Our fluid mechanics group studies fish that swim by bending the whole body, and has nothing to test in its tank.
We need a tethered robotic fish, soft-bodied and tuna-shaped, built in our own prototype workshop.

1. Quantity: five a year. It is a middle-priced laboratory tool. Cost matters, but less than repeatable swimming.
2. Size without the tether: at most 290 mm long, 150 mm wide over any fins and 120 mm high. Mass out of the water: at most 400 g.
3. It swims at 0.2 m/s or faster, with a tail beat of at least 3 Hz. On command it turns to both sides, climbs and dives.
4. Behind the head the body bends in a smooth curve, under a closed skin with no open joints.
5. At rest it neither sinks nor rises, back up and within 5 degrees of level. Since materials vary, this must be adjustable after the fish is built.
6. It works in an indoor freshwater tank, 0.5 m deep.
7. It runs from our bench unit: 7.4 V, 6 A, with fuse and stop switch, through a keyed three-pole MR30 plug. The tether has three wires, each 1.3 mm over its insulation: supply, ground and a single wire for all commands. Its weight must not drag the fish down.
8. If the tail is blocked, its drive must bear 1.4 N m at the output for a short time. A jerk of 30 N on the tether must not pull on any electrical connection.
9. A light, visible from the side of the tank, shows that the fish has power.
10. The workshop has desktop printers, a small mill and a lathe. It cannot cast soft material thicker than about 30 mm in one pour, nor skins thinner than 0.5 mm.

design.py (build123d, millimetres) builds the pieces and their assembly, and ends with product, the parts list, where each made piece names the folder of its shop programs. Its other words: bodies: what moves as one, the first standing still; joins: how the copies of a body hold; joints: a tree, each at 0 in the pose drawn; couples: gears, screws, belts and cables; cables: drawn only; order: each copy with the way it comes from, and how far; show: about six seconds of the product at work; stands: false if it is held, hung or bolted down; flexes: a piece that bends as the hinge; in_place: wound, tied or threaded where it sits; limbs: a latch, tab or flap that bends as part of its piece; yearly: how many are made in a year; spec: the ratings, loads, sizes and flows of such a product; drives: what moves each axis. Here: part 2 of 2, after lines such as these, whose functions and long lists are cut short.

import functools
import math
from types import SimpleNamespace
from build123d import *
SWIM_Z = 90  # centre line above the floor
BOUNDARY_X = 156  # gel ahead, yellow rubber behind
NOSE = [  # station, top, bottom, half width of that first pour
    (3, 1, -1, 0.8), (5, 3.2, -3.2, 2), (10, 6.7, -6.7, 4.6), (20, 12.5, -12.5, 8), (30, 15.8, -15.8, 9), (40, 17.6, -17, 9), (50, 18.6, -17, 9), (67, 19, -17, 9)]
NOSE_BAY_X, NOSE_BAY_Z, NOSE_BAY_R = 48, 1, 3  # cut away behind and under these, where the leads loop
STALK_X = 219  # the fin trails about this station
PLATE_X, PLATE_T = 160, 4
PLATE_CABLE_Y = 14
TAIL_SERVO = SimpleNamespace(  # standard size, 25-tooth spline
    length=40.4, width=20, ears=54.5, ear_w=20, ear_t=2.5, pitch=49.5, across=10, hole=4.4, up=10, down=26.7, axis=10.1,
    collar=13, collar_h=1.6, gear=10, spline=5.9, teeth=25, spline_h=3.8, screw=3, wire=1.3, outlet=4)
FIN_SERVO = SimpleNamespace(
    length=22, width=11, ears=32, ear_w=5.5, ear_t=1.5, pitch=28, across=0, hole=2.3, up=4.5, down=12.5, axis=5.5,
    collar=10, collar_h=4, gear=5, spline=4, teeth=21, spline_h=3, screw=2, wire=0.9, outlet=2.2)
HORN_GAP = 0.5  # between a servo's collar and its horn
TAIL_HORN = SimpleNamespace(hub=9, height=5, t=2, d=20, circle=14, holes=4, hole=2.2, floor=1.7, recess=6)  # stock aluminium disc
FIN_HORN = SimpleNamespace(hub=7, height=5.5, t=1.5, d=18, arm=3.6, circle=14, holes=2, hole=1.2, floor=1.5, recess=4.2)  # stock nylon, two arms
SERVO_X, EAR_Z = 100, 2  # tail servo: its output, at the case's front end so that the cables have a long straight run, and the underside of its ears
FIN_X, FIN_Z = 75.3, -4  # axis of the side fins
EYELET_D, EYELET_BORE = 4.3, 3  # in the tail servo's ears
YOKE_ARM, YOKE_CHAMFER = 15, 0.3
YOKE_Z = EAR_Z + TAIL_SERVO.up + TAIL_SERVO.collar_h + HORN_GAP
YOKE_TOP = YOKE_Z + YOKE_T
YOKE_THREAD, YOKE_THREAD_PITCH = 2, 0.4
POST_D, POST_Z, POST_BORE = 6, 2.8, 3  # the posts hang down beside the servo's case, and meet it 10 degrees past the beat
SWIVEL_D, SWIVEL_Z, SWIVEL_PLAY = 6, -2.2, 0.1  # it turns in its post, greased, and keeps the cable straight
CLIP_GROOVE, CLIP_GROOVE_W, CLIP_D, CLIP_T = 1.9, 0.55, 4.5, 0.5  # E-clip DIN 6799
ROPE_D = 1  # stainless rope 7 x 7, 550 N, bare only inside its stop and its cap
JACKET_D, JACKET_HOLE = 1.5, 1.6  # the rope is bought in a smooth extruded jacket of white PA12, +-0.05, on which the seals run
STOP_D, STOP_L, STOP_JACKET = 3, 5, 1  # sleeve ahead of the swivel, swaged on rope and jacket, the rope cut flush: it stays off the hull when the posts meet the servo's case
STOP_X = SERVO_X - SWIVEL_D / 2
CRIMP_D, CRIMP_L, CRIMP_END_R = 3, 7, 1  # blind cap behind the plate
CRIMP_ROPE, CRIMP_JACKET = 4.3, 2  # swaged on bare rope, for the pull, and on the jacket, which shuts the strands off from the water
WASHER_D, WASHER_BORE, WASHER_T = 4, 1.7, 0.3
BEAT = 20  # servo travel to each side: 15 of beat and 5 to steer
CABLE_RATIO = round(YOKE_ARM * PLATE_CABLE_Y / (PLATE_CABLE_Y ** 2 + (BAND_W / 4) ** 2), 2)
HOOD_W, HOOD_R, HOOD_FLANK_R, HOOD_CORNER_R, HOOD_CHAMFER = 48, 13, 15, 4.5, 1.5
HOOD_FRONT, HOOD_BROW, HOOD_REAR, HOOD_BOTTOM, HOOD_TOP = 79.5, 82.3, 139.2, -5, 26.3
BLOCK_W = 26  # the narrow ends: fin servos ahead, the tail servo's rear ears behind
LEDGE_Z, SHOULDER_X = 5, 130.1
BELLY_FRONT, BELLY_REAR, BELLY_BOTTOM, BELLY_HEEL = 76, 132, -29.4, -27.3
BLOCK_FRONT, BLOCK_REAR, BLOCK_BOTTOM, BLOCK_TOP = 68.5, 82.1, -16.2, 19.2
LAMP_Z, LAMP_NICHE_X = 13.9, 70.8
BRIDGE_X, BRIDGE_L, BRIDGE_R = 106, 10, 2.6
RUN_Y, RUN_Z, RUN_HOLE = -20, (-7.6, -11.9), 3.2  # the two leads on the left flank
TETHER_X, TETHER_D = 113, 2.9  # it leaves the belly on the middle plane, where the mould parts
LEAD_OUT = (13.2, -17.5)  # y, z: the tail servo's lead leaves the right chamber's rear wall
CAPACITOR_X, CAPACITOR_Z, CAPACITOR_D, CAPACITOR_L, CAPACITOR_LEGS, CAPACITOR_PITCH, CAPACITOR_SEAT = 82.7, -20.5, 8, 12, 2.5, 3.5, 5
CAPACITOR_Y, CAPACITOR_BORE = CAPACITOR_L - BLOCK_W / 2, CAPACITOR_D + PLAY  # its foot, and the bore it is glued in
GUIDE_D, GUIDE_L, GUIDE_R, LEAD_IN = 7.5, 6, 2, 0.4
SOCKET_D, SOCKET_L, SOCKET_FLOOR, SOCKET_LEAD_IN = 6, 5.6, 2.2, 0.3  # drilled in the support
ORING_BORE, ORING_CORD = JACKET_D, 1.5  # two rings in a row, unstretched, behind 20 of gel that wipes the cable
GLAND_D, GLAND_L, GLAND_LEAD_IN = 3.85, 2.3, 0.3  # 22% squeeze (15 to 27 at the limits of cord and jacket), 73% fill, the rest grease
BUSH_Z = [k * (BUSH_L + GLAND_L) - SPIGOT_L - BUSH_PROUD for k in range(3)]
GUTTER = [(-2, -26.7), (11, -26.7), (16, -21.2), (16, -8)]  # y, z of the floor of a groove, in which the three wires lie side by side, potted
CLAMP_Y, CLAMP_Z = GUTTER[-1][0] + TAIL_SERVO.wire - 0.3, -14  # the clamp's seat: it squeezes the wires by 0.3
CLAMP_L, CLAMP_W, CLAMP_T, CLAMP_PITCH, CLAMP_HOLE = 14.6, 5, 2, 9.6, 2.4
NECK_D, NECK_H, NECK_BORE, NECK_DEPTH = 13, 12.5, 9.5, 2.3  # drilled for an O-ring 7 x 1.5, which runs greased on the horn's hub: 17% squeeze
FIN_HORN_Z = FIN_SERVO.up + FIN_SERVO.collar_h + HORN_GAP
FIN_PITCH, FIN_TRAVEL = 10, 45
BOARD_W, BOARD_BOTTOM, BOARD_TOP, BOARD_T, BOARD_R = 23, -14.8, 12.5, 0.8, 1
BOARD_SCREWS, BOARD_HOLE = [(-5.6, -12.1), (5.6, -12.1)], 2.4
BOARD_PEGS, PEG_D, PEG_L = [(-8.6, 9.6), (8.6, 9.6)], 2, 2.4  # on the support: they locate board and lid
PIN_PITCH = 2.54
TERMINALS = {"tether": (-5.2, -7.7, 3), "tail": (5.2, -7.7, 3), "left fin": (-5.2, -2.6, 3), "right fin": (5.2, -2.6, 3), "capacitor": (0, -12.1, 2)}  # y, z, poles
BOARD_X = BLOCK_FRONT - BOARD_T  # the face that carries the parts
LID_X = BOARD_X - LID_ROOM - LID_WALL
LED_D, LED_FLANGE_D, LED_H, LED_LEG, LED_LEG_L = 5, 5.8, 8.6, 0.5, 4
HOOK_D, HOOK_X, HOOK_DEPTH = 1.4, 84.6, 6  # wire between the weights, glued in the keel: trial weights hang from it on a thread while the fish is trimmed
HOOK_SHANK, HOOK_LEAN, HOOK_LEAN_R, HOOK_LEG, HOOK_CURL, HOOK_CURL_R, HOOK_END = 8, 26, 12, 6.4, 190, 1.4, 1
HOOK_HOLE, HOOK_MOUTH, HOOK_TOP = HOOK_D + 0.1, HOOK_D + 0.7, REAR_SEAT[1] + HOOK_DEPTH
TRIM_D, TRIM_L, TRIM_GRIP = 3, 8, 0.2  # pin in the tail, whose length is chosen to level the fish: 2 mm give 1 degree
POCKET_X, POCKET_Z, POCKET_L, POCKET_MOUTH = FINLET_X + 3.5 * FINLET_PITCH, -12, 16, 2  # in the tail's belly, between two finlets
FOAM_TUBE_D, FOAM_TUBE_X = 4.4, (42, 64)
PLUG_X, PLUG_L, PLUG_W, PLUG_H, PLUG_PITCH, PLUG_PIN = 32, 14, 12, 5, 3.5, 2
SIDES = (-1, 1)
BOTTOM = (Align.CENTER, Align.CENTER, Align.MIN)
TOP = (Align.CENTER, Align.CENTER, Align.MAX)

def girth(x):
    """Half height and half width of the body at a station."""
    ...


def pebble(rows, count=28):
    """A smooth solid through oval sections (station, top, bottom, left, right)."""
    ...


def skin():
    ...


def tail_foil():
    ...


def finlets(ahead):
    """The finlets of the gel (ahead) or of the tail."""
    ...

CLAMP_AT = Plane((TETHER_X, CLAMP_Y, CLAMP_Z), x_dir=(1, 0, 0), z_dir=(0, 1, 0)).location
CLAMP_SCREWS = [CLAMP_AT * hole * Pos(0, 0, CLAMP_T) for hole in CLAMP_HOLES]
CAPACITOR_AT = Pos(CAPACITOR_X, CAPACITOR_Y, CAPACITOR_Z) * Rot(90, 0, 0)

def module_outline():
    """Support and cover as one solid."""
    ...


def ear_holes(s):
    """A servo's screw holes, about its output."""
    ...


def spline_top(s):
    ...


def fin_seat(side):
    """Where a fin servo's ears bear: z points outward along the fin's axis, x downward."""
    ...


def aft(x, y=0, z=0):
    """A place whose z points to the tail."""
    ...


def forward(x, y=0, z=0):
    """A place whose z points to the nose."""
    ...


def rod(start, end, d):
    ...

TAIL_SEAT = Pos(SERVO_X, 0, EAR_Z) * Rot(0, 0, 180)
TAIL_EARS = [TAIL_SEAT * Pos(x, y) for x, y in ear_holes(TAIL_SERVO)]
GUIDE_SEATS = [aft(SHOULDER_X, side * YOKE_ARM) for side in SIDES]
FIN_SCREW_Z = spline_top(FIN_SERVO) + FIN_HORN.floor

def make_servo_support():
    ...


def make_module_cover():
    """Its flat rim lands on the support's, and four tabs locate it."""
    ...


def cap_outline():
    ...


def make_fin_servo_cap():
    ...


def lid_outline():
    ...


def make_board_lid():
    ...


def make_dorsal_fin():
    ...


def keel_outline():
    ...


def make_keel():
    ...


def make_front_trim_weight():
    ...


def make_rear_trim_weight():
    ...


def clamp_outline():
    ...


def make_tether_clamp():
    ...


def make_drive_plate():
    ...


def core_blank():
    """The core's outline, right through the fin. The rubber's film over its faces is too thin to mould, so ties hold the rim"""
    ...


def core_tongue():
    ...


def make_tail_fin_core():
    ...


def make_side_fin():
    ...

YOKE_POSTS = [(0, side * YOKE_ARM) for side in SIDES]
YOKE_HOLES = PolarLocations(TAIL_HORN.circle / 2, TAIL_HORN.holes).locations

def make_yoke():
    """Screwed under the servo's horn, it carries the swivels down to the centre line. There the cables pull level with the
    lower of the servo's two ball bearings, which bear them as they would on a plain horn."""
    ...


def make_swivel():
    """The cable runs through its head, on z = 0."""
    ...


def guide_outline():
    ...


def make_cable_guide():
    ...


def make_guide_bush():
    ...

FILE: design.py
def make_trim_hook():
    with BuildPart() as hook:
        with BuildLine(Plane.XZ) as path:
            Line((HOOK_X, HOOK_TOP), (HOOK_X, HOOK_TOP - HOOK_SHANK))
            lean = JernArc((HOOK_X, HOOK_TOP - HOOK_SHANK), (0, -1), HOOK_LEAN_R, HOOK_LEAN)
            leg = PolarLine(lean @ 1, HOOK_LEG, HOOK_LEAN - 90)
            curl = JernArc(leg @ 1, leg % 1, HOOK_CURL_R, HOOK_CURL)
            PolarLine(curl @ 1, HOOK_END, HOOK_LEAN + HOOK_CURL - 90)
        with BuildSketch(Plane.XY.offset(HOOK_TOP)):
            with Locations((HOOK_X, 0)):
                Circle(HOOK_D / 2)
        sweep(path=path.wire())
    return hook.part


def make_decoder_board():
    """Seen from the nose: x is the fish's -y, y is its z."""
    with BuildPart() as board:
        with BuildSketch():
            with Locations((0, (BOARD_BOTTOM + BOARD_TOP) / 2)):
                RectangleRounded(BOARD_W, BOARD_TOP - BOARD_BOTTOM, BOARD_R)
            with Locations(*BOARD_SCREWS, *BOARD_PEGS):
                Circle(BOARD_HOLE / 2, mode=Mode.SUBTRACT)
        extrude(amount=BOARD_T)
    return board.part


# ======== Silicone

LAMP_AT = Pos(BOARD_X - LED_LEG / 2, 0, LAMP_Z)
PLATE_WASHERS = [aft(PLATE_X + PLATE_T, side * PLATE_CABLE_Y) for side in SIDES]
PLATE_CRIMPS = [place * Pos(0, 0, WASHER_T) for place in PLATE_WASHERS]
LID_SCREWS = [forward(LID_X, y, z) for y, z in BOARD_SCREWS]


@functools.cache
def gel_insert():
    """The sealed module with all that is fixed to it, its cables and its tether, as it lies in the mould."""
    with BuildPart() as part:
        add([module_outline(), lid_outline(), make_dorsal_fin(), keel_outline(), LAMP_AT * make_lamp()])
        for side, seat in zip(SIDES, GUIDE_SEATS):
            add([fin_seat(side) * cap_outline(), seat * guide_outline()])
            add(rod((SHOULDER_X + GUIDE_L - 1, side * YOKE_ARM, 0), (BOUNDARY_X + 1, side * PLATE_CABLE_Y, 0), JACKET_HOLE))
        add(CLAMP_AT * clamp_outline())
        add([place * screw_head(*TAPPING_22[1:]) for place in LID_SCREWS + CLAMP_SCREWS])
        add(rod((TETHER_X, 0, BELLY_BOTTOM + 1), (TETHER_X, 0, 2 * BELLY_BOTTOM), TETHER_D))
    return part.part


@functools.cache
def tail_insert():
    """The plate with its washers and crimps, and the cables, whose front ends are still free."""
    with BuildPart() as part:
        add(make_drive_plate())
        with Locations(*PLATE_WASHERS):
            Cylinder(WASHER_D / 2, WASHER_T, align=BOTTOM)
            Cylinder(JACKET_HOLE / 2, PLATE_X + PLATE_T - HOOD_REAR, align=TOP)
        add([place * crimp_outline() for place in PLATE_CRIMPS])
    return part.part


def trim_pocket():
    """The trim pin is pushed in through the narrow mouth, and squeezed out again."""
    with BuildPart() as part:
        with Locations((POCKET_X, 0, POCKET_Z)):
            Cylinder((TRIM_D - TRIM_GRIP) / 2, POCKET_L, align=BOTTOM)
            Cylinder(POCKET_MOUTH / 2, girth(POCKET_X)[0] + POCKET_Z + 1, align=TOP)
    return part.part


@functools.cache
def front_outline():
    with BuildPart() as part:
        add(skin())
        split(bisect_by=Plane.YZ.offset(BOUNDARY_X), keep=Keep.BOTTOM)
        add(finlets(ahead=True))
    return part.part


@functools.cache
def tail_outline():
    with BuildPart() as part:
        add(skin())
        split(bisect_by=Plane.YZ.offset(BOUNDARY_X), keep=Keep.TOP)
        add(tail_foil())
        add(finlets(ahead=False))
    return part.part


@functools.cache
def make_nose_core():
    """The first pour of the nose. It stands on the lid, stepped over its top edge and notched round the lamp; the mould's nose centres its tip."""
    with BuildPart() as core:
        add(pebble([(x, top, bottom, -half, half) for x, top, bottom, half in NOSE]))
        with BuildSketch(Plane.XZ):
            with Locations((NOSE_BAY_X, NOSE_BAY_Z)):
                RectangleRounded(HOOD_W, HOOD_W, NOSE_BAY_R, align=(Align.MIN, Align.MAX))
        extrude(amount=HOOD_W / 2, both=True, mode=Mode.SUBTRACT)
        add([lid_outline(), LAMP_AT * make_lamp()], mode=Mode.SUBTRACT)
    return core.part


def make_front_body():
    with BuildPart() as gel:
        add(front_outline())
        for insert in (gel_insert(), make_nose_core()):
            add(insert, mode=Mode.SUBTRACT)
    return gel.part


def make_tail_body():
    with BuildPart() as tail:
        add(tail_outline())
        for insert in (core_blank(), core_tongue(), tail_insert(), trim_pocket()):
            add(insert, mode=Mode.SUBTRACT)
    return tail.part


# ======== Bought pieces

def make_servo_case(s):
    mid = s.axis - s.length / 2
    with BuildPart() as case:
        with Locations((mid, 0, (s.up - s.down) / 2)):
            Box(s.length, s.width, s.up + s.down)
        fillet(case.edges().filter_by(Axis.Z), s.width * 0.05)
        for z in (s.up - 0.14 * (s.up + s.down), 0.25 * s.up - 0.75 * s.down):  # seams between lid, middle and floor
            with BuildSketch(Plane.XY.offset(z)):
                with Locations((mid, 0)):
                    Rectangle(s.length + 1, s.width + 1)
                    Rectangle(s.length - 0.5, s.width - 0.5, mode=Mode.SUBTRACT)
            extrude(amount=0.25, mode=Mode.SUBTRACT)
        with BuildSketch():
            with Locations((mid, 0)):
                RectangleRounded(s.ears, s.ear_w, s.width * 0.08)
            with Locations(*ear_holes(s)):
                Circle(s.hole / 2, mode=Mode.SUBTRACT)
        extrude(amount=s.ear_t)
        with Locations((0, 0, s.up)):
            Cylinder(s.collar / 2, s.collar_h, align=BOTTOM)
            with Locations((-s.collar / 2 - s.gear * 0.15, 0, 0)):
                Cylinder(s.gear / 2, s.collar_h, align=BOTTOM)
        with Locations((0, 0, s.up + s.collar_h)):
            Hole(s.spline / 2 + 0.2, 2)
        with Locations((s.axis, 0, s.outlet - s.down)):  # where the lead comes out
            Box(3, 3 * s.wire + 0.6, s.wire + 0.6, mode=Mode.SUBTRACT)
    return case.part


def make_servo_output(s):
    with BuildPart() as output:
        with Locations((0, 0, spline_top(s))):
            Cylinder(s.spline / 2, s.spline_h + 2, align=TOP)
            Hole(s.screw / 2, s.spline_h + 1)
            with PolarLocations(s.spline / 2, s.teeth):  # between the teeth
                Box(0.1 * s.spline, 1.3 * s.spline / s.teeth, s.spline_h - 0.4, align=TOP, mode=Mode.SUBTRACT)
    return output.part


def spline_socket(s, play=0.04):
    """Corners of the socket for a servo's spline."""
    crest, root, half = s.spline / 2 + play, 0.45 * s.spline + play, 0.65 * s.spline / s.teeth - play / 2
    tooth = [(crest, -half), (root, -half), (root, half), (crest, half)]
    return [(x * math.cos(a) - y * math.sin(a), x * math.sin(a) + y * math.cos(a)) for a in (math.tau * k / s.teeth for k in range(s.teeth)) for x, y in tooth]


def make_horn(h, s):
    """A servo's horn, a disc or two arms on a splined hub; the hub's mouth is on z = 0."""
    socket = s.spline_h - HORN_GAP
    with BuildPart() as horn:
        Cylinder(h.hub / 2, h.height, align=BOTTOM)
        chamfer(horn.edges().group_by(Axis.Z)[0], GLAND_LEAD_IN)
        with BuildSketch(Plane.XY.offset(h.height)):
            if h.holes == 2:
                SlotOverall(h.d, h.arm)
            else:
                Circle(h.d / 2)
            with PolarLocations(h.circle / 2, h.holes):
                Circle(h.hole / 2, mode=Mode.SUBTRACT)
        extrude(amount=-h.t)
        with BuildSketch():
            Polygon(*spline_socket(s), align=None)
        extrude(amount=socket, mode=Mode.SUBTRACT)
        Hole(s.screw / 2 + 0.1)
        with Locations((0, 0, socket + h.floor)):
            Cylinder(h.recess / 2, h.height, align=BOTTOM, mode=Mode.SUBTRACT)
    return horn.part


def make_clip():
    with BuildPart() as clip:
        add(make_ring(CLIP_D, CLIP_GROOVE, CLIP_T))
        Box(CLIP_D, 0.85 * CLIP_GROOVE, 2 * CLIP_T, align=(Align.MIN, Align.CENTER, Align.CENTER), mode=Mode.SUBTRACT)
    return clip.part


def crimp_outline():
    with BuildPart() as part:
        Cylinder(CRIMP_D / 2, CRIMP_L, align=BOTTOM)
        fillet(part.edges().group_by(Axis.Z)[-1], CRIMP_END_R)
    return part.part


def make_cable_crimp():
    """As swaged."""
    with BuildPart() as crimp:
        add(crimp_outline())
        with Locations(Rot(180, 0, 0)):
            CounterBoreHole(ROPE_D / 2, JACKET_D / 2, CRIMP_JACKET, CRIMP_JACKET + CRIMP_ROPE)
    return crimp.part


def make_cable_stop():
    """As swaged."""
    with BuildPart() as stop:
        Cylinder(STOP_D / 2, STOP_L, align=BOTTOM)
        with Locations(Rot(180, 0, 0)):
            CounterBoreHole(ROPE_D / 2, JACKET_D / 2, STOP_JACKET, STOP_L)
    return stop.part


def make_parallel_pin(d, length):
    with BuildPart() as pin:
        Cylinder(d / 2, length, align=BOTTOM)
        chamfer(pin.edges().filter_by(GeomType.CIRCLE), d / 10)
    return pin.part


TAPPING_29, TAPPING_22 = (2.9, 5.5, 2.4), (2.2, 4.2, 1.8)  # thread, head, head height
BUTTON_M3, CAP_M2 = (3, 5.7, 1.65), (2, 3.8, 2)


def screw_head(d, height):
    with BuildPart() as head:
        Cylinder(d / 2, height, align=BOTTOM)
        fillet(head.edges().group_by(Axis.Z)[-1], 0.45 * height)
    return head.part


def make_screw(size, length, socket=None):
    """With a hexagon socket of that size, or else a cross recess."""
    d, head_d, head_h = size
    with BuildPart() as screw:
        add(screw_head(head_d, head_h))
        Cylinder(d / 2, length, align=TOP)
        chamfer(screw.edges().group_by(Axis.Z)[0], 0.12 * d)
        with BuildSketch(Plane.XY.offset(head_h)):
            if socket:
                RegularPolygon(socket / 2, 6, major_radius=False)
            else:
                Rectangle(0.5 * head_d, 0.2 * d)
                Rectangle(0.2 * d, 0.5 * head_d)
        extrude(amount=-0.6 * head_h, mode=Mode.SUBTRACT)
    return screw.part


def make_ring(d, bore, length):
    with BuildPart() as ring:
        Cylinder(d / 2, length, align=BOTTOM)
        Hole(bore / 2)
    return ring.part


def make_oring(bore):
    with BuildPart() as ring:
        Torus((bore + ORING_CORD) / 2, ORING_CORD / 2)
    return ring.part


def make_lamp():
    with BuildPart() as lamp:
        Cylinder(LED_D / 2, LED_H, align=BOTTOM)
        fillet(lamp.edges().group_by(Axis.Z)[-1], LED_D / 2 - 0.15)
        Cylinder(LED_FLANGE_D / 2, 1, align=BOTTOM)
        with GridLocations(0, PIN_PITCH, 1, 2):
            Box(LED_LEG, LED_LEG, LED_LEG_L, align=TOP)
    return lamp.part


def make_capacitor():
    with BuildPart() as can:
        Cylinder(CAPACITOR_D / 2, CAPACITOR_L, align=BOTTOM)
        fillet(can.edges().filter_by(GeomType.CIRCLE), 0.5)
        with Locations((0, 0, CAPACITOR_L)):
            Hole(CAPACITOR_D / 2 - 1.5, 0.2)
        with GridLocations(0, CAPACITOR_PITCH, 1, 2):
            Cylinder(0.3, CAPACITOR_LEGS, align=TOP)
    return can.part


def make_tether_plug():
    with BuildPart() as plug:
        Box(PLUG_L, PLUG_W, PLUG_H, align=(Align.MAX, Align.CENTER, Align.MIN))
        chamfer(plug.edges().filter_by(Axis.X).group_by(Axis.Y)[-1], 1.2)  # key, along the signal's side
        with Locations(*[forward(-PLUG_L, k * PLUG_PITCH, PLUG_H / 2) for k in (-1, 0, 1)]):
            Hole(PLUG_PIN / 2, PLUG_L / 2)
    return plug.part


# ======== Harness

FAN, TWIST = 9, 13  # run over which a lead's wires spread; lay of the twist
LEAD_COLOURS = ["#f0e2b0 plastic", "#b02a24 plastic", "black plastic"]  # signal, plus, minus


def wires(way, d, pitch, starts, ends, colours, fan=FAN):
    """Wires twisted together along a way, which fan out to their own terminals at both ends; with no fan they lie side by side."""
    line = Edge.make_spline([Vector(p) for p in way])
    fan = fan or line.length
    count = round(line.length / min(pitch / 5, 4))
    radius = d / 2 / math.sin(math.pi / len(colours))
    frames, across = [], Vector(0.3, 0.5, 0.8)
    for k in range(count + 1):
        along = line.tangent_at(k / count)
        across = (across - along * across.dot(along)).normalized()
        frames.append((line.position_at(k / count), across, along.cross(across), line.length * k / count))
    out = []
    for n, (colour, start, end) in enumerate(zip(colours, starts, ends)):
        points = []
        for centre, u, v, s in frames:
            turn = math.tau * (s / pitch + n / len(colours))
            first, last = (max(0, 1 - run / fan) ** 2 * (1 + 2 * run / fan) for run in (s, line.length - s))
            twist = (u * math.cos(turn) + v * math.sin(turn)) * radius
            points.append(centre + twist * (1 - first - last) + (Vector(start) - way[0]) * first + (Vector(end) - way[-1]) * last)
        ways = [(points[min(k + 1, count)] - points[max(k - 1, 0)]).normalized() for k in range(count + 1)]
        out.append({"d": d, "finish": colour, "through": [["head", placed(p), [round(c, 3) for c in w]] for p, w in zip(points, ways)]})
    return out


def placed(point):
    x, y, z = point
    return [round(x, 2), round(y, 2), round(z + SWIM_Z, 2)]


def row(centre, step, poles=3):
    return [Vector(centre) + Vector(step) * (k - (poles - 1) / 2) for k in range(poles)]


def terminal(name):
    """A lead's last stretch, through the lid, and its pads on the board."""
    y, z, poles = TERMINALS[name]
    return [(LID_X - 1.5, y, z), (BOARD_X, y, z)], row((BOARD_X, y, z), (0, -math.copysign(PIN_PITCH, y), 0), poles)


def harness():
    s, f = TAIL_SERVO, FIN_SERVO
    upper, lower = RUN_Z
    ahead, behind = BRIDGE_X - BRIDGE_L / 2, BRIDGE_X + BRIDGE_L / 2
    lying, squeezed = PLUG_H / 2 - SWIM_Z, (GUTTER[-1][0] + CLAMP_Y) / 2
    plug, belly_exit, clamp = (PLUG_X, 0, lying), (TETHER_X, 0, -34), (TETHER_X, squeezed, CLAMP_Z + CLAMP_W / 2)
    at_belly, at_clamp = (row(p, (s.wire, 0, 0)) for p in (belly_exit, clamp))
    out = wires([plug, *[(x, 0, lying) for x in FOAM_TUBE_X], (80, 0, -86.5), (92, 0, -82), (106, 0, -70), (119, 0, -57), (119.5, 0, -47), (114.6, 0, -39.4), belly_exit],
                s.wire, 90, row(plug, (0, -PLUG_PITCH, 0)), at_belly, ["white plastic", *LEAD_COLOURS[1:]])
    out.append({"d": FOAM_TUBE_D, "finish": "grey foam", "through": [["head", placed((x, 0, lying)), [1, 0, 0]] for x in FOAM_TUBE_X]})
    groove = ((0.2, -31.4), (1.6, -28.8), (4.5, -27.5), (9, -27.4), (12.9, -25.6), (15.4, -22.8), (16.6, -19.4), (squeezed, CLAMP_Z - CLAMP_W / 2))
    flat = wires([belly_exit, *[(TETHER_X, y, z) for y, z in groove], clamp], s.wire, TWIST, at_belly, at_clamp, LEAD_COLOURS, fan=None)
    last, pads = terminal("tether")  # from its clamp the tether goes on round the module, free of pull
    loop = wires([clamp, (113.6, 17.3, -9.4), (117, 18.6, -7.6), (123, 18.7, -7.5), (129, 17.6, -7.9), (135, 13.6, -8.6), (139, 6.5, -8.5), (139.5, -2, -8.2), (137.6, -11, -7.6),
                  (131, -17.2, -7.3), (122, RUN_Y, -7.4), (behind, RUN_Y, upper), (ahead, RUN_Y, upper), (91, RUN_Y, -8.5), (83, RUN_Y, -11.4), (FIN_X, -19.6, -12.8), (67, -18.8, -12.1),
                  (59.5, -16, -10.2), (55.6, -11.4, -8.5), (57.6, -6.5, -7.7), *last], s.wire, TWIST, at_clamp, pads, LEAD_COLOURS)
    out += [{**a, "through": a["through"] + b["through"][1:]} for a, b in zip(flat, loop)]
    outlet = (SERVO_X - s.axis + 1.5, 0, EAR_Z - s.down + s.outlet)
    last, pads = terminal("tail")  # the tail servo's lead takes the same way
    out += wires([outlet, (88.6, 0.6, outlet[2]), (86.2, 3.8, -20.3), (85.8, 8, -19.5), (88.5, 11.8, -18.5), (94, 12.2, -18.3), (104, 11.9, -18.6), (114, 11.9, -18.6), (123, 13, -17.7),
                  (SHOULDER_X, *LEAD_OUT), (136.5, 10.4, -17.3), (140.5, 3, -16.8), (140.2, -6, -15.6), (135.8, -13.6, -13.3), (127, -19.2, -11.8), (119, RUN_Y, -11.7),
                  (behind, RUN_Y, lower), (ahead, RUN_Y, lower), (92, RUN_Y, -13), (86, RUN_Y, -14.8), (77, -16.6, -17.8), (70, -15, -17.8), (61, -13.8, -16),
                  (53, -8.5, -13.2), (51, -0.5, -10.5), (55.5, 4.4, -8.1), *last], s.wire, TWIST, row(outlet, (0, s.wire, 0)), pads, LEAD_COLOURS)
    for side, name, reach, out_y in ((-1, "left fin", 55.4, 2.4), (1, "right fin", 57.6, 7.5)):
        outlet = (FIN_X, side * (BLOCK_W / 2 - f.down + f.outlet), FIN_Z - f.axis + 1.5)
        last, pads = terminal(name)
        out += wires([outlet, (FIN_X - 0.5, side * 2.3, -12), (72.6, side * 2, -15.2), (69, side * 2.6, -17.7), (62, side * (1.6 + out_y / 2), -17.2),
                      (reach, side * out_y, -12), (reach + 0.8, side * out_y, -5.5), *last], f.wire, TWIST, row(outlet, (f.wire, 0, 0)), pads, LEAD_COLOURS)
    legs, y = (CAPACITOR_X, CAPACITOR_Y + CAPACITOR_LEGS, CAPACITOR_Z), CAPACITOR_Y + CAPACITOR_LEGS
    last, pads = terminal("capacitor")
    out += wires([legs, (BELLY_FRONT, y, CAPACITOR_Z), (69, y, -22), (61.5, 1.2, -23), (57, 0.5, -19), (59, 0, -13.5), *last],
                 1.1, 60, row(legs, (0, 0, CAPACITOR_PITCH), 2), pads, ["black plastic"] * 2, fan=5.5)
    return out


def drive_cables():
    """Each from inside its stop to inside its cap."""
    out, along = [], [1, 0, 0]
    for side, name in zip(SIDES, ("left", "right")):
        stop, mouth = ([f"{name} swivel", placed((x, side * YOKE_ARM, 0)), along] for x in (STOP_X - STOP_JACKET, SERVO_X + SWIVEL_D / 2))
        post = ["yoke", placed((SERVO_X, side * YOKE_ARM, 0)), along]  # the swivel's axis
        guide = [["head", placed((x, side * YOKE_ARM, 0)), along] for x in (SHOULDER_X - SOCKET_L - SOCKET_FLOOR, SHOULDER_X + GUIDE_L)]
        plate = [["tail", placed((x, side * PLATE_CABLE_Y, 0)), along] for x in (BOUNDARY_X, PLATE_X + PLATE_T + WASHER_T + CRIMP_JACKET)]
        out.append({"d": JACKET_D, "finish": "white plastic", "through": [stop, post, mouth, *guide, *plate]})
    return out

if __name__ == "__main__":
    fish = Pos(0, 0, SWIM_Z)
    yoke_at = fish * Pos(SERVO_X, 0, 0)
    posts = [yoke_at * Pos(x, y) for x, y in YOKE_POSTS]
    guides = [fish * seat for seat in GUIDE_SEATS]
    seats = [fish * fin_seat(side) for side in SIDES]
    fins = [seat * Rot(0, 0, side * -(90 + FIN_PITCH)) for side, seat in zip(SIDES, seats)]
    fin_case, fin_output, cap, side_fin = make_servo_case(FIN_SERVO), make_servo_output(FIN_SERVO), make_fin_servo_cap(), make_side_fin()
    guide, crimp, washer = make_cable_guide(), make_cable_crimp(), make_ring(WASHER_D, WASHER_BORE, WASHER_T)
    ear_screw, fin_ear_screw, lid_screw = make_screw(TAPPING_29, 9.5), make_screw(TAPPING_22, 6.5), make_screw(TAPPING_22, 9.5)
    cap_screw, fin_horn, fin_seal = make_screw(CAP_M2, 5, 1.5), make_horn(FIN_HORN, FIN_SERVO), make_oring(FIN_HORN.hub)
    swivel, clip, stop, bush = make_swivel(), make_clip(), make_cable_stop(), make_guide_bush()
    eyelet, oring = make_ring(EYELET_D, EYELET_BORE, TAIL_SERVO.ear_t), make_oring(ORING_BORE)
    assembly = Compound(children=[
        fish * make_servo_support(),  # Servo support-1
        fish * make_module_cover(),  # Module cover-1
        fish * make_front_body(),  # Front body-1
        fish * make_nose_core(),  # Nose core-1
        fish * make_tail_body(),  # Tail body-1
        fish * make_drive_plate(),  # Drive plate-1
        fish * make_tail_fin_core(),  # Tail fin core-1
        fish * make_dorsal_fin(),  # Dorsal fin-1
        fish * make_keel(),  # Keel-1
        fish * make_front_trim_weight(),  # Front trim weight-1
        fish * make_rear_trim_weight(),  # Rear trim weight-1
        fish * make_trim_hook(),  # Trim hook-1
        fish * Pos(POCKET_X, 0, POCKET_Z) * make_parallel_pin(TRIM_D, TRIM_L),  # Trim pin-1
        fish * TAIL_SEAT * make_servo_case(TAIL_SERVO),  # Tail servo case-1
        yoke_at * Pos(0, 0, EAR_Z) * make_servo_output(TAIL_SERVO),  # Tail servo output-1
        *[fish * ear * eyelet for ear in TAIL_EARS],  # Servo eyelet
        *[fish * ear * Pos(0, 0, TAIL_SERVO.ear_t) * ear_screw for ear in TAIL_EARS],  # Tail servo screw
        yoke_at * make_yoke(),  # Yoke-1
        yoke_at * Pos(0, 0, YOKE_Z) * make_horn(TAIL_HORN, TAIL_SERVO),  # Tail horn-1
        *[yoke_at * Pos(0, 0, YOKE_Z + TAIL_HORN.height) * hole * cap_screw for hole in YOKE_HOLES],  # Yoke screw
        yoke_at * Pos(0, 0, EAR_Z + spline_top(TAIL_SERVO) + TAIL_HORN.floor) * make_screw(BUTTON_M3, 6, 2),  # Horn screw-1
        *[post * swivel for post in posts],  # Swivel
        *[post * Pos(0, 0, YOKE_TOP) * clip for post in posts],  # Swivel clip
        *[fish * forward(STOP_X, side * YOKE_ARM) * stop for side in SIDES],  # Cable stop
        *[fish * place * crimp for place in PLATE_CRIMPS],  # Cable crimp
        *[fish * place * washer for place in PLATE_WASHERS],  # Crimp washer
        *[place * guide for place in guides],  # Cable guide
        *[place * Pos(0, 0, z) * bush for place in guides for z in BUSH_Z],  # Guide bush
        *[place * Pos(0, 0, z - GLAND_L / 2) * oring for place in guides for z in BUSH_Z[1:]],  # Cable seal
        *[seat * fin_case for seat in seats],  # Fin servo case
        *[place * fin_output for place in fins],  # Fin servo output
        *[seat * Pos(x, y, FIN_SERVO.ear_t) * fin_ear_screw for seat in seats for x, y in ear_holes(FIN_SERVO)],  # Fin servo screw
        *[seat * cap for seat in seats],  # Fin servo cap
        *[seat * Pos(0, 0, NECK_H - NECK_DEPTH / 2) * fin_seal for seat in seats],  # Fin seal
        *[place * Pos(0, 0, FIN_HORN_Z) * fin_horn for place in fins],  # Fin horn
        *[place * side_fin for place in fins],  # Side fin
        *[place * Pos(0, 0, FIN_SCREW_Z) * cap_screw for place in fins],  # Fin screw
        fish * Plane((BLOCK_FRONT, 0, 0), x_dir=(0, -1, 0), z_dir=(-1, 0, 0)).location * make_decoder_board(),  # Decoder board-1
        fish * LAMP_AT * make_lamp(),  # Lamp-1
        fish * make_board_lid(),  # Board lid-1
        *[fish * place * lid_screw for place in LID_SCREWS],  # Lid screw
        fish * CAPACITOR_AT * make_capacitor(),  # Capacitor-1
        fish * CLAMP_AT * make_tether_clamp(),  # Tether clamp-1
        *[fish * place * fin_ear_screw for place in CLAMP_SCREWS],  # Clamp screw
        Pos(PLUG_X, 0, 0) * make_tether_plug(),  # Tether plug-1
    ])

TAIL_SERVO_NAME = "hobby servo standard 65 g, digital, 270 deg, 3.2 N m"
FIN_SERVO_NAME = "hobby servo sub-micro 8 g, 22 x 11 x 21, metal output gear, 0.15 N m at 7.4 V"
PRINTED = {"material": "ABS", "finish": "black plastic"}
WEIGHT = {"material": "resin", "finish": "#f2ecdc plastic"}  # white, ceramic-filled, 1.65 g/cm3
STAINLESS = {"material": "stainless steel 316", "finish": "stainless steel"}


def copies(name, *numbers):
    return [f"{name}-{n}" for n in numbers]


def step(names, way, travel):
    return {"put": names, "from": way, "travel": travel}


def hole_at(place):
    return round(place.position.X, 3), round(place.position.Y, 3)


def output_thread(s):
    return [{"male": False, "d": s.screw, "pitch": {2: 0.4, 3: 0.5}[s.screw], "from": [0, 0, spline_top(s)], "to": [0, 0, spline_top(s) - s.spline_h - 1]}]


UP, DOWN, AHEAD, ASTERN = [0, 0, 1], [0, 0, -1], [-1, 0, 0], [1, 0, 0]
FLANKS = [(1, "left", [0, -1, 0]), (2, "right", [0, 1, 0])]


def beats(count, swing, bias=0, fins=(0, 0)):
    return [{"move": {"tail servo": round(bias + swing * math.sin(a), 1), "tail fin": round(-1.1 * swing * math.cos(a), 1), "left fin": fins[0], "right fin": fins[1]},
             "seconds": 0.5 if k == 0 else 0.125, "steady": True} for k, a in enumerate(math.tau * (k + 2) / 8 for k in range(8 * count))]


product = {
    "name": "Soft robotic tuna",
    "yearly": 5,
    "stands": False,  # it hovers in water, back up: its weight acts 1.2 under its lift
    "pieces": {
        # The front is gel of 37 kPa and 0.97 g/cm3, the tail rubber of Shore 00-10 and 1.04 g/cm3. Both bodies are poured cold, since ABS,
        # servos and capacitor lie in them, and so keep their size. The nose's core holds nothing, and is cured hot.
        "Front body": {"folder": "front_body", "material": "silicone", "finish": "clear"},
        "Nose core": {"folder": "nose_core", "material": "silicone", "finish": "clear"},
        "Tail body": {"folder": "tail_body", "material": "silicone", "finish": "#ead632 rubber"},
        "Servo support": {"folder": "servo_support", **PRINTED},
        "Module cover": {"folder": "module_cover", **PRINTED},
        "Fin servo cap": {"folder": "fin_servo_cap", **PRINTED},
        "Board lid": {"folder": "board_lid", **PRINTED},
        "Dorsal fin": {"folder": "dorsal_fin", **PRINTED},
        "Keel": {"folder": "keel", **PRINTED},
        "Tether clamp": {"folder": "tether_clamp", **PRINTED},
        "Drive plate": {"folder": "drive_plate", **PRINTED},
        "Tail fin core": {"folder": "tail_fin_core", **PRINTED},
        "Side fin": {"folder": "side_fin", **PRINTED},
        "Front trim weight": {"folder": "front_trim_weight", **WEIGHT},
        "Rear trim weight": {"folder": "rear_trim_weight", **WEIGHT},
        "Trim hook": {"folder": "trim_hook", "material": "stainless steel 316", "finish": "black paint"},
        "Yoke": {"folder": "yoke", "material": "aluminium 7075-T6", "finish": "aluminium",
                 "threads": [{"male": False, "d": YOKE_THREAD, "pitch": YOKE_THREAD_PITCH, "from": [*hole_at(hole), YOKE_TOP], "to": [*hole_at(hole), YOKE_Z]} for hole in YOKE_HOLES]},
        "Swivel": {"folder": "swivel", "material": "stainless steel 303", "finish": "stainless steel"},
        "Cable guide": {"folder": "cable_guide", "material": "ABS", "finish": "#e8d582 plastic"},  # natural rod: it welds to the support, and swells no more than that
        "Guide bush": {"folder": "guide_bush", "material": "acetal (POM)", "finish": "white plastic"},
        "Decoder board": {"folder": "decoder_board", "material": "FR4", "finish": "green plastic"},
        "Tail servo case": {"bought": TAIL_SERVO_NAME, "material": "pa6, glass-filled", "finish": "black plastic", "grams": 63.8},
        "Tail servo output": {"bought": TAIL_SERVO_NAME, "material": "brass", "finish": "brass", "grams": 1.2, "threads": output_thread(TAIL_SERVO)},
        "Tail horn": {"bought": "round servo horn, aluminium, 25 teeth, D20 x 5, four holes on 14", "material": "aluminium 6061-T6", "finish": "anodised aluminium", "grams": 1.9},
        "Fin servo case": {"bought": FIN_SERVO_NAME, "material": "pa6, glass-filled", "finish": "black plastic", "grams": 7.6},
        "Fin servo output": {"bought": FIN_SERVO_NAME, "material": "brass", "finish": "brass", "grams": 0.4, "threads": output_thread(FIN_SERVO)},
        "Fin horn": {"bought": "two-arm servo horn, nylon, 21 teeth, 18 x 5.5, as sold with the sub-micro servo", "material": "PA6", "finish": "black plastic", "grams": 0.2},
        "Servo eyelet": {"bought": "brass eyelet for servo ears, 4.3 x 3 x 2.5", "material": "brass", "finish": "brass", "grams": 0.15},
        "Tail servo screw": {"bought": "TAPPING 2.9x9.5", **STAINLESS},
        "Fin servo screw": {"bought": "TAPPING 2.2x6.5", **STAINLESS},
        "Clamp screw": {"bought": "TAPPING 2.2x6.5", **STAINLESS},
        "Lid screw": {"bought": "TAPPING 2.2x9.5", "material": "stainless steel 316", "finish": "blackened steel"},
        "Horn screw": {"bought": "ISO7380 M3x6", **STAINLESS},
        "Swivel clip": {"bought": "DIN6799 1.9", "material": "stainless spring steel 301", "finish": "stainless steel"},
        "Cable stop": {"bought": f"copper stop sleeve for coated wire rope 1 / 1.5 mm, swaged, {STOP_D} x {STOP_L}", "material": "copper", "finish": "copper", "grams": 0.3},
        "Trim pin": {"bought": f"ISO2338 {TRIM_D}x{TRIM_L}", **STAINLESS},
        "Yoke screw": {"bought": "ISO4762 M2x5", **STAINLESS},
        "Fin screw": {"bought": "ISO4762 M2x5", **STAINLESS},
        "Fin seal": {"bought": f"ORING {FIN_HORN.hub}x{ORING_CORD}", "material": "rubber FKM", "finish": "black rubber"},  # Shore A 60, in silicone grease
        "Cable seal": {"bought": f"ORING {ORING_BORE}x{ORING_CORD}", "material": "rubber FKM", "finish": "black rubber"},  # Shore A 60; no sulphur, which would stop the gel from curing
        "Crimp washer": {"bought": "ISO7089 M1.6", **STAINLESS},
        "Cable crimp": {"bought": "blind copper end cap for coated wire rope 1 / 1.5 mm, swaged, 3 x 7", "material": "copper", "finish": "copper", "grams": 0.4},
        "Lamp": {"bought": "LED 5", "finish": "#7cc83c plastic"},
        "Capacitor": {"bought": "electrolytic capacitor 1000 uF 10 V, 8 x 12, radial", "material": "aluminium", "finish": "#303030 plastic", "grams": 1.1},
        "Tether plug": {"bought": "keyed plug MR30, 3 poles at 3.5 mm, 15 A", "material": "PA6", "finish": "black plastic", "grams": 1.2},
    },
    "bodies": {
        "head": ["Servo support-1"],
        "yoke": ["Tail servo output-1", "Horn screw-1", "Tail horn-1", "Yoke-1", *copies("Yoke screw", 1, 2, 3, 4)],
        **{f"{name} swivel": [f"Swivel-{n}", f"Swivel clip-{n}", f"Cable stop-{n}"] for n, name, _ in FLANKS},
        "tail": ["Tail body-1", "Drive plate-1", "Tail fin core-1", "Trim pin-1", *copies("Cable crimp", 1, 2), *copies("Crimp washer", 1, 2)],
        **{f"{name} fin": [f"Fin servo output-{n}", f"Fin horn-{n}", f"Fin screw-{n}", f"Side fin-{n}"] for n, name, _ in FLANKS},
    },
    "joins": [  # the module's glued seams are waxed, and every hole for a lead is potted
        *[[piece, "Servo support-1", "glue"] for piece in ("Module cover-1", "Board lid-1", "Keel-1", "Capacitor-1", *copies("Cable guide", 1, 2), *copies("Fin servo cap", 1, 2))],
        ["Dorsal fin-1", "Module cover-1", "glue"],
        *[[piece, "Keel-1", "glue"] for piece in ("Front trim weight-1", "Rear trim weight-1", "Trim hook-1")],  # epoxy
        ["Trim pin-1", "Tail body-1", "press"],
        # Epoxy keeps the crimps seated on the plate when their cables are slack.
        *[[f"Crimp washer-{n}", other, "glue"] for n in (1, 2) for other in ("Drive plate-1", f"Cable crimp-{n}")],
        ["Lamp-1", "Decoder board-1", "solder"],
        *[[f"Side fin-{n}", f"Fin horn-{n}", "glue"] for n in (1, 2)],  # the pocket takes the torque; epoxy, keyed through the arms' holes, keeps the fin on
        # Epoxy locks the screws that swing, and shuts the hole through each fin's horn.
        *[[f"Fin screw-{n}", f"Fin horn-{n}", "glue"] for n in (1, 2)],
        *[[screw, "Tail horn-1", "glue"] for screw in ("Horn screw-1", *copies("Yoke screw", 1, 2, 3, 4))],
        # The silicones cure to each other; they hold the other pieces by shape alone.
        *[["Tail body-1", piece, "overmould"] for piece in ("Drive plate-1", "Tail fin core-1", *copies("Cable crimp", 1, 2), *copies("Crimp washer", 1, 2))],
        *[["Front body-1", piece, "overmould"] for piece in ("Servo support-1", "Module cover-1", "Tail body-1", "Nose core-1", "Dorsal fin-1", "Keel-1", "Board lid-1", "Lamp-1", "Capacitor-1",
                                                            *copies("Fin servo cap", 1, 2), *copies("Cable guide", 1, 2), *copies("Lid screw", 1, 2),
                                                            "Tether clamp-1", *copies("Clamp screw", 1, 2))],
    ],
    "joints": [
        {"name": "tail servo", "type": "hinge", "on": "head", "moves": "yoke", "at": placed((SERVO_X, 0, YOKE_Z)), "axis": UP, "range": [-BEAT, BEAT]},
        *[{"name": f"{name} swivel", "type": "hinge", "on": "yoke", "moves": f"{name} swivel", "at": placed((SERVO_X, way[1] * YOKE_ARM, POST_Z)), "axis": UP,
           "range": [-BEAT, BEAT]} for _, name, way in FLANKS],
        {"name": "tail", "type": "hinge", "on": "head", "moves": "tail", "at": placed((BOUNDARY_X, 0, 0)), "axis": UP,
         "range": [-BEAT * CABLE_RATIO, BEAT * CABLE_RATIO], "flexes": "Tail body-1"},
        *[{"name": f"{name} fin", "type": "hinge", "on": "head", "moves": f"{name} fin", "at": placed((FIN_X, way[1] * (BLOCK_W / 2 + FIN_HORN_Z), FIN_Z)), "axis": [0, -1, 0],
           "range": [-FIN_TRAVEL - FIN_PITCH, FIN_TRAVEL - FIN_PITCH]} for _, name, way in FLANKS],
    ],
    "limbs": [{"name": "tail fin", "of": "Tail body-1", "box": [[STALK_X, -20, -50], [265, 20, 50]], "at": [STALK_X, 0, 0], "axis": UP, "range": [-25, 25], "with": ["Tail fin core-1"]}],
    # The ratio is that of a slow beat in still water; near its best beat the tail swings further
    "couples": [{"follows": "tail", "drive": "tail servo", "ratio": CABLE_RATIO, "cable": True},
                *[{"follows": f"{name} swivel", "drive": "tail servo", "ratio": -1, "cable": True} for _, name, _ in FLANKS]],  # each stays in line with its cable
    # At 7.4 V the tail servo gives 3.2 N m and 460 deg/s, less what tether and fuse drop; rated is a third of stall. The decoder limits the travel.
    "drives": [
        {"joint": "tail servo", "by": ["Tail servo case-1", "Tail servo output-1"], "rated": 1.05, "peak": 2.8, "speed": 450, "brake": False},
        *[{"joint": f"{name} fin", "by": [f"Fin servo case-{n}", f"Fin servo output-{n}"], "rated": 0.05, "peak": 0.15, "speed": 600, "brake": False} for n, name, _ in FLANKS],
    ],
    # Supply: 7.4 V, 6 A from the bench unit at the dry end, which holds the fuse and the stop switch; both cut all three drives.
    #   tether, 2 x 0.33 mm2 and 0.08 for the pulses, 5.2 A at most with all servos stalled: plug to J1 of the decoder (pulse train, 7.4 V, ground)
    #   7.4 V rail: 1000 uF at C4; tail servo 4 A at J2, behind the self-resetting fuse F1 (holds 1.5 A, opens at 3 A);
    #     left and right fin servos 0.6 A each at J3 and J4, behind F2 and F3 (hold 0.25 A, open at 0.5 A): a stalled servo is cut off
    #   3.3 V rail, 10 mA from U2: the decoder U1, which gives each servo its pulse, and the green lamp
    #   each servo has its own driver and potentiometer; there is no brake and no other sensor
    "cables": drive_cables() + harness(),
    "order": [
        {"put": ["Servo support-1"]},
        # Each guide is filled with its bushes and greased rings and wiped; then its spigot is brushed with cement and pushed home.
        *[s for n, name, _ in FLANKS for s in (
            {"group": f"{name} guide", "steps": [{"put": [f"Cable guide-{n}"]}, *[step([copy], AHEAD, 14) for copy in (
                f"Guide bush-{3 * n}", f"Cable seal-{2 * n}", f"Guide bush-{3 * n - 1}", f"Cable seal-{2 * n - 1}", f"Guide bush-{3 * n - 2}")]]},
            step([f"@{name} guide"], ASTERN, 20))],
        step(["Capacitor-1"], [0, -1, 0], 25),
        step(["Tail servo case-1", "Tail servo output-1"], UP, 50),
        step(copies("Servo eyelet", 1, 2, 3, 4), UP, 30),
        step(copies("Tail servo screw", 1, 2, 3, 4), UP, 30),
        *[s for n, name, way in FLANKS for s in (
            step([f"Fin servo case-{n}", f"Fin servo output-{n}"], way, 20), step(copies("Fin servo screw", 2 * n - 1, 2 * n), way, 15),
            step([f"Fin servo cap-{n}"], way, 16))],
        step(["Tether clamp-1"], [0, 1, 0], 10),  # over the tether, which is threaded under the bar and laid in its groove
        step(copies("Clamp screw", 1, 2), [0, 1, 0], 12),
        # The leads are threaded and soldered while the board stands off ahead of its pegs; they lie aside in the lid's slots as it goes on.
        {"group": "decoder", "steps": [{"put": ["Decoder board-1"]}, step(["Lamp-1"], AHEAD, 10)]},
        step(["@decoder"], AHEAD, 12),
        step(["Board lid-1"], AHEAD, 10),
        step(copies("Lid screw", 1, 2), AHEAD, 12),
        step(["Keel-1"], DOWN, 10),
        # The tail is cast by itself: each cable is stripped at its rear end, capped, proved at 150 N and threaded through the plate.
        {"group": "tail", "steps": [{"put": ["Drive plate-1"]}, step(copies("Crimp washer", 1, 2), ASTERN, 20), step(copies("Cable crimp", 1, 2), ASTERN, 20),
                                    step(["Tail fin core-1"], ASTERN, 10), {"put": ["Tail body-1"], "in_place": "poured"}]},
        step(["@tail"], ASTERN, 70),  # its cables go in through the guides
        # The yoke is tried on the centred servo, with a gauge block between hood and tail, and each rope is marked at its swivel. With the
        # tail pushed up to the hood the yoke lifts clear of the module: there the ropes are cut and stripped to the marks, and the stops swaged and proved at 150 N.
        {"group": "yoke", "steps": [{"put": ["Yoke-1"]}, step(["Tail horn-1"], UP, 8), step(copies("Yoke screw", 1, 2, 3, 4), UP, 10), step(copies("Swivel", 1, 2), DOWN, 20),
                                    step(copies("Swivel clip", 1, 2), AHEAD, 6), step(copies("Cable stop", 1, 2), AHEAD, 8)]},
        step(["@yoke"], UP, 30),
        step(["Horn screw-1"], UP, 12),
        step(["Module cover-1"], UP, 20),
        step(["Dorsal fin-1"], UP, 10),
        step(["Nose core-1"], AHEAD, 10),  # tacked on the lid with a brush of fresh gel
        {"put": ["Front body-1"], "in_place": "poured"},  # the necks of the caps are stopped with wax meanwhile
        *[step([f"{piece}-{n}"], way, 12) for n, _, way in FLANKS for piece in ("Fin seal", "Fin horn", "Fin screw", "Side fin")],
        *[step([copy], DOWN, 14) for copy in ("Rear trim weight-1", "Trim hook-1", "Front trim weight-1")],
        step(["Trim pin-1"], DOWN, 22),
        step(["Tether plug-1"], AHEAD, 10),
    ],
    "show": [*beats(2, 15), *beats(1, 15, fins=(30, 30)), *beats(1, 10, bias=9, fins=(-45, 15)), *beats(1, 15, fins=(-40, -40)),
             {"move": {"tail servo": 0, "tail fin": 0, "left fin": 0, "right fin": 0}, "seconds": 0.5}],
    "spec": {
        "size": [260, None, None],
        "grams": 345,
        "volts": 7.4,
        "loads": [{"joint": "tail servo", "newton_metres": 1.4},
                  {"on": "Tether clamp-1", "newtons": 30, "way": DOWN}],  # a jerk on the tether
    },
}
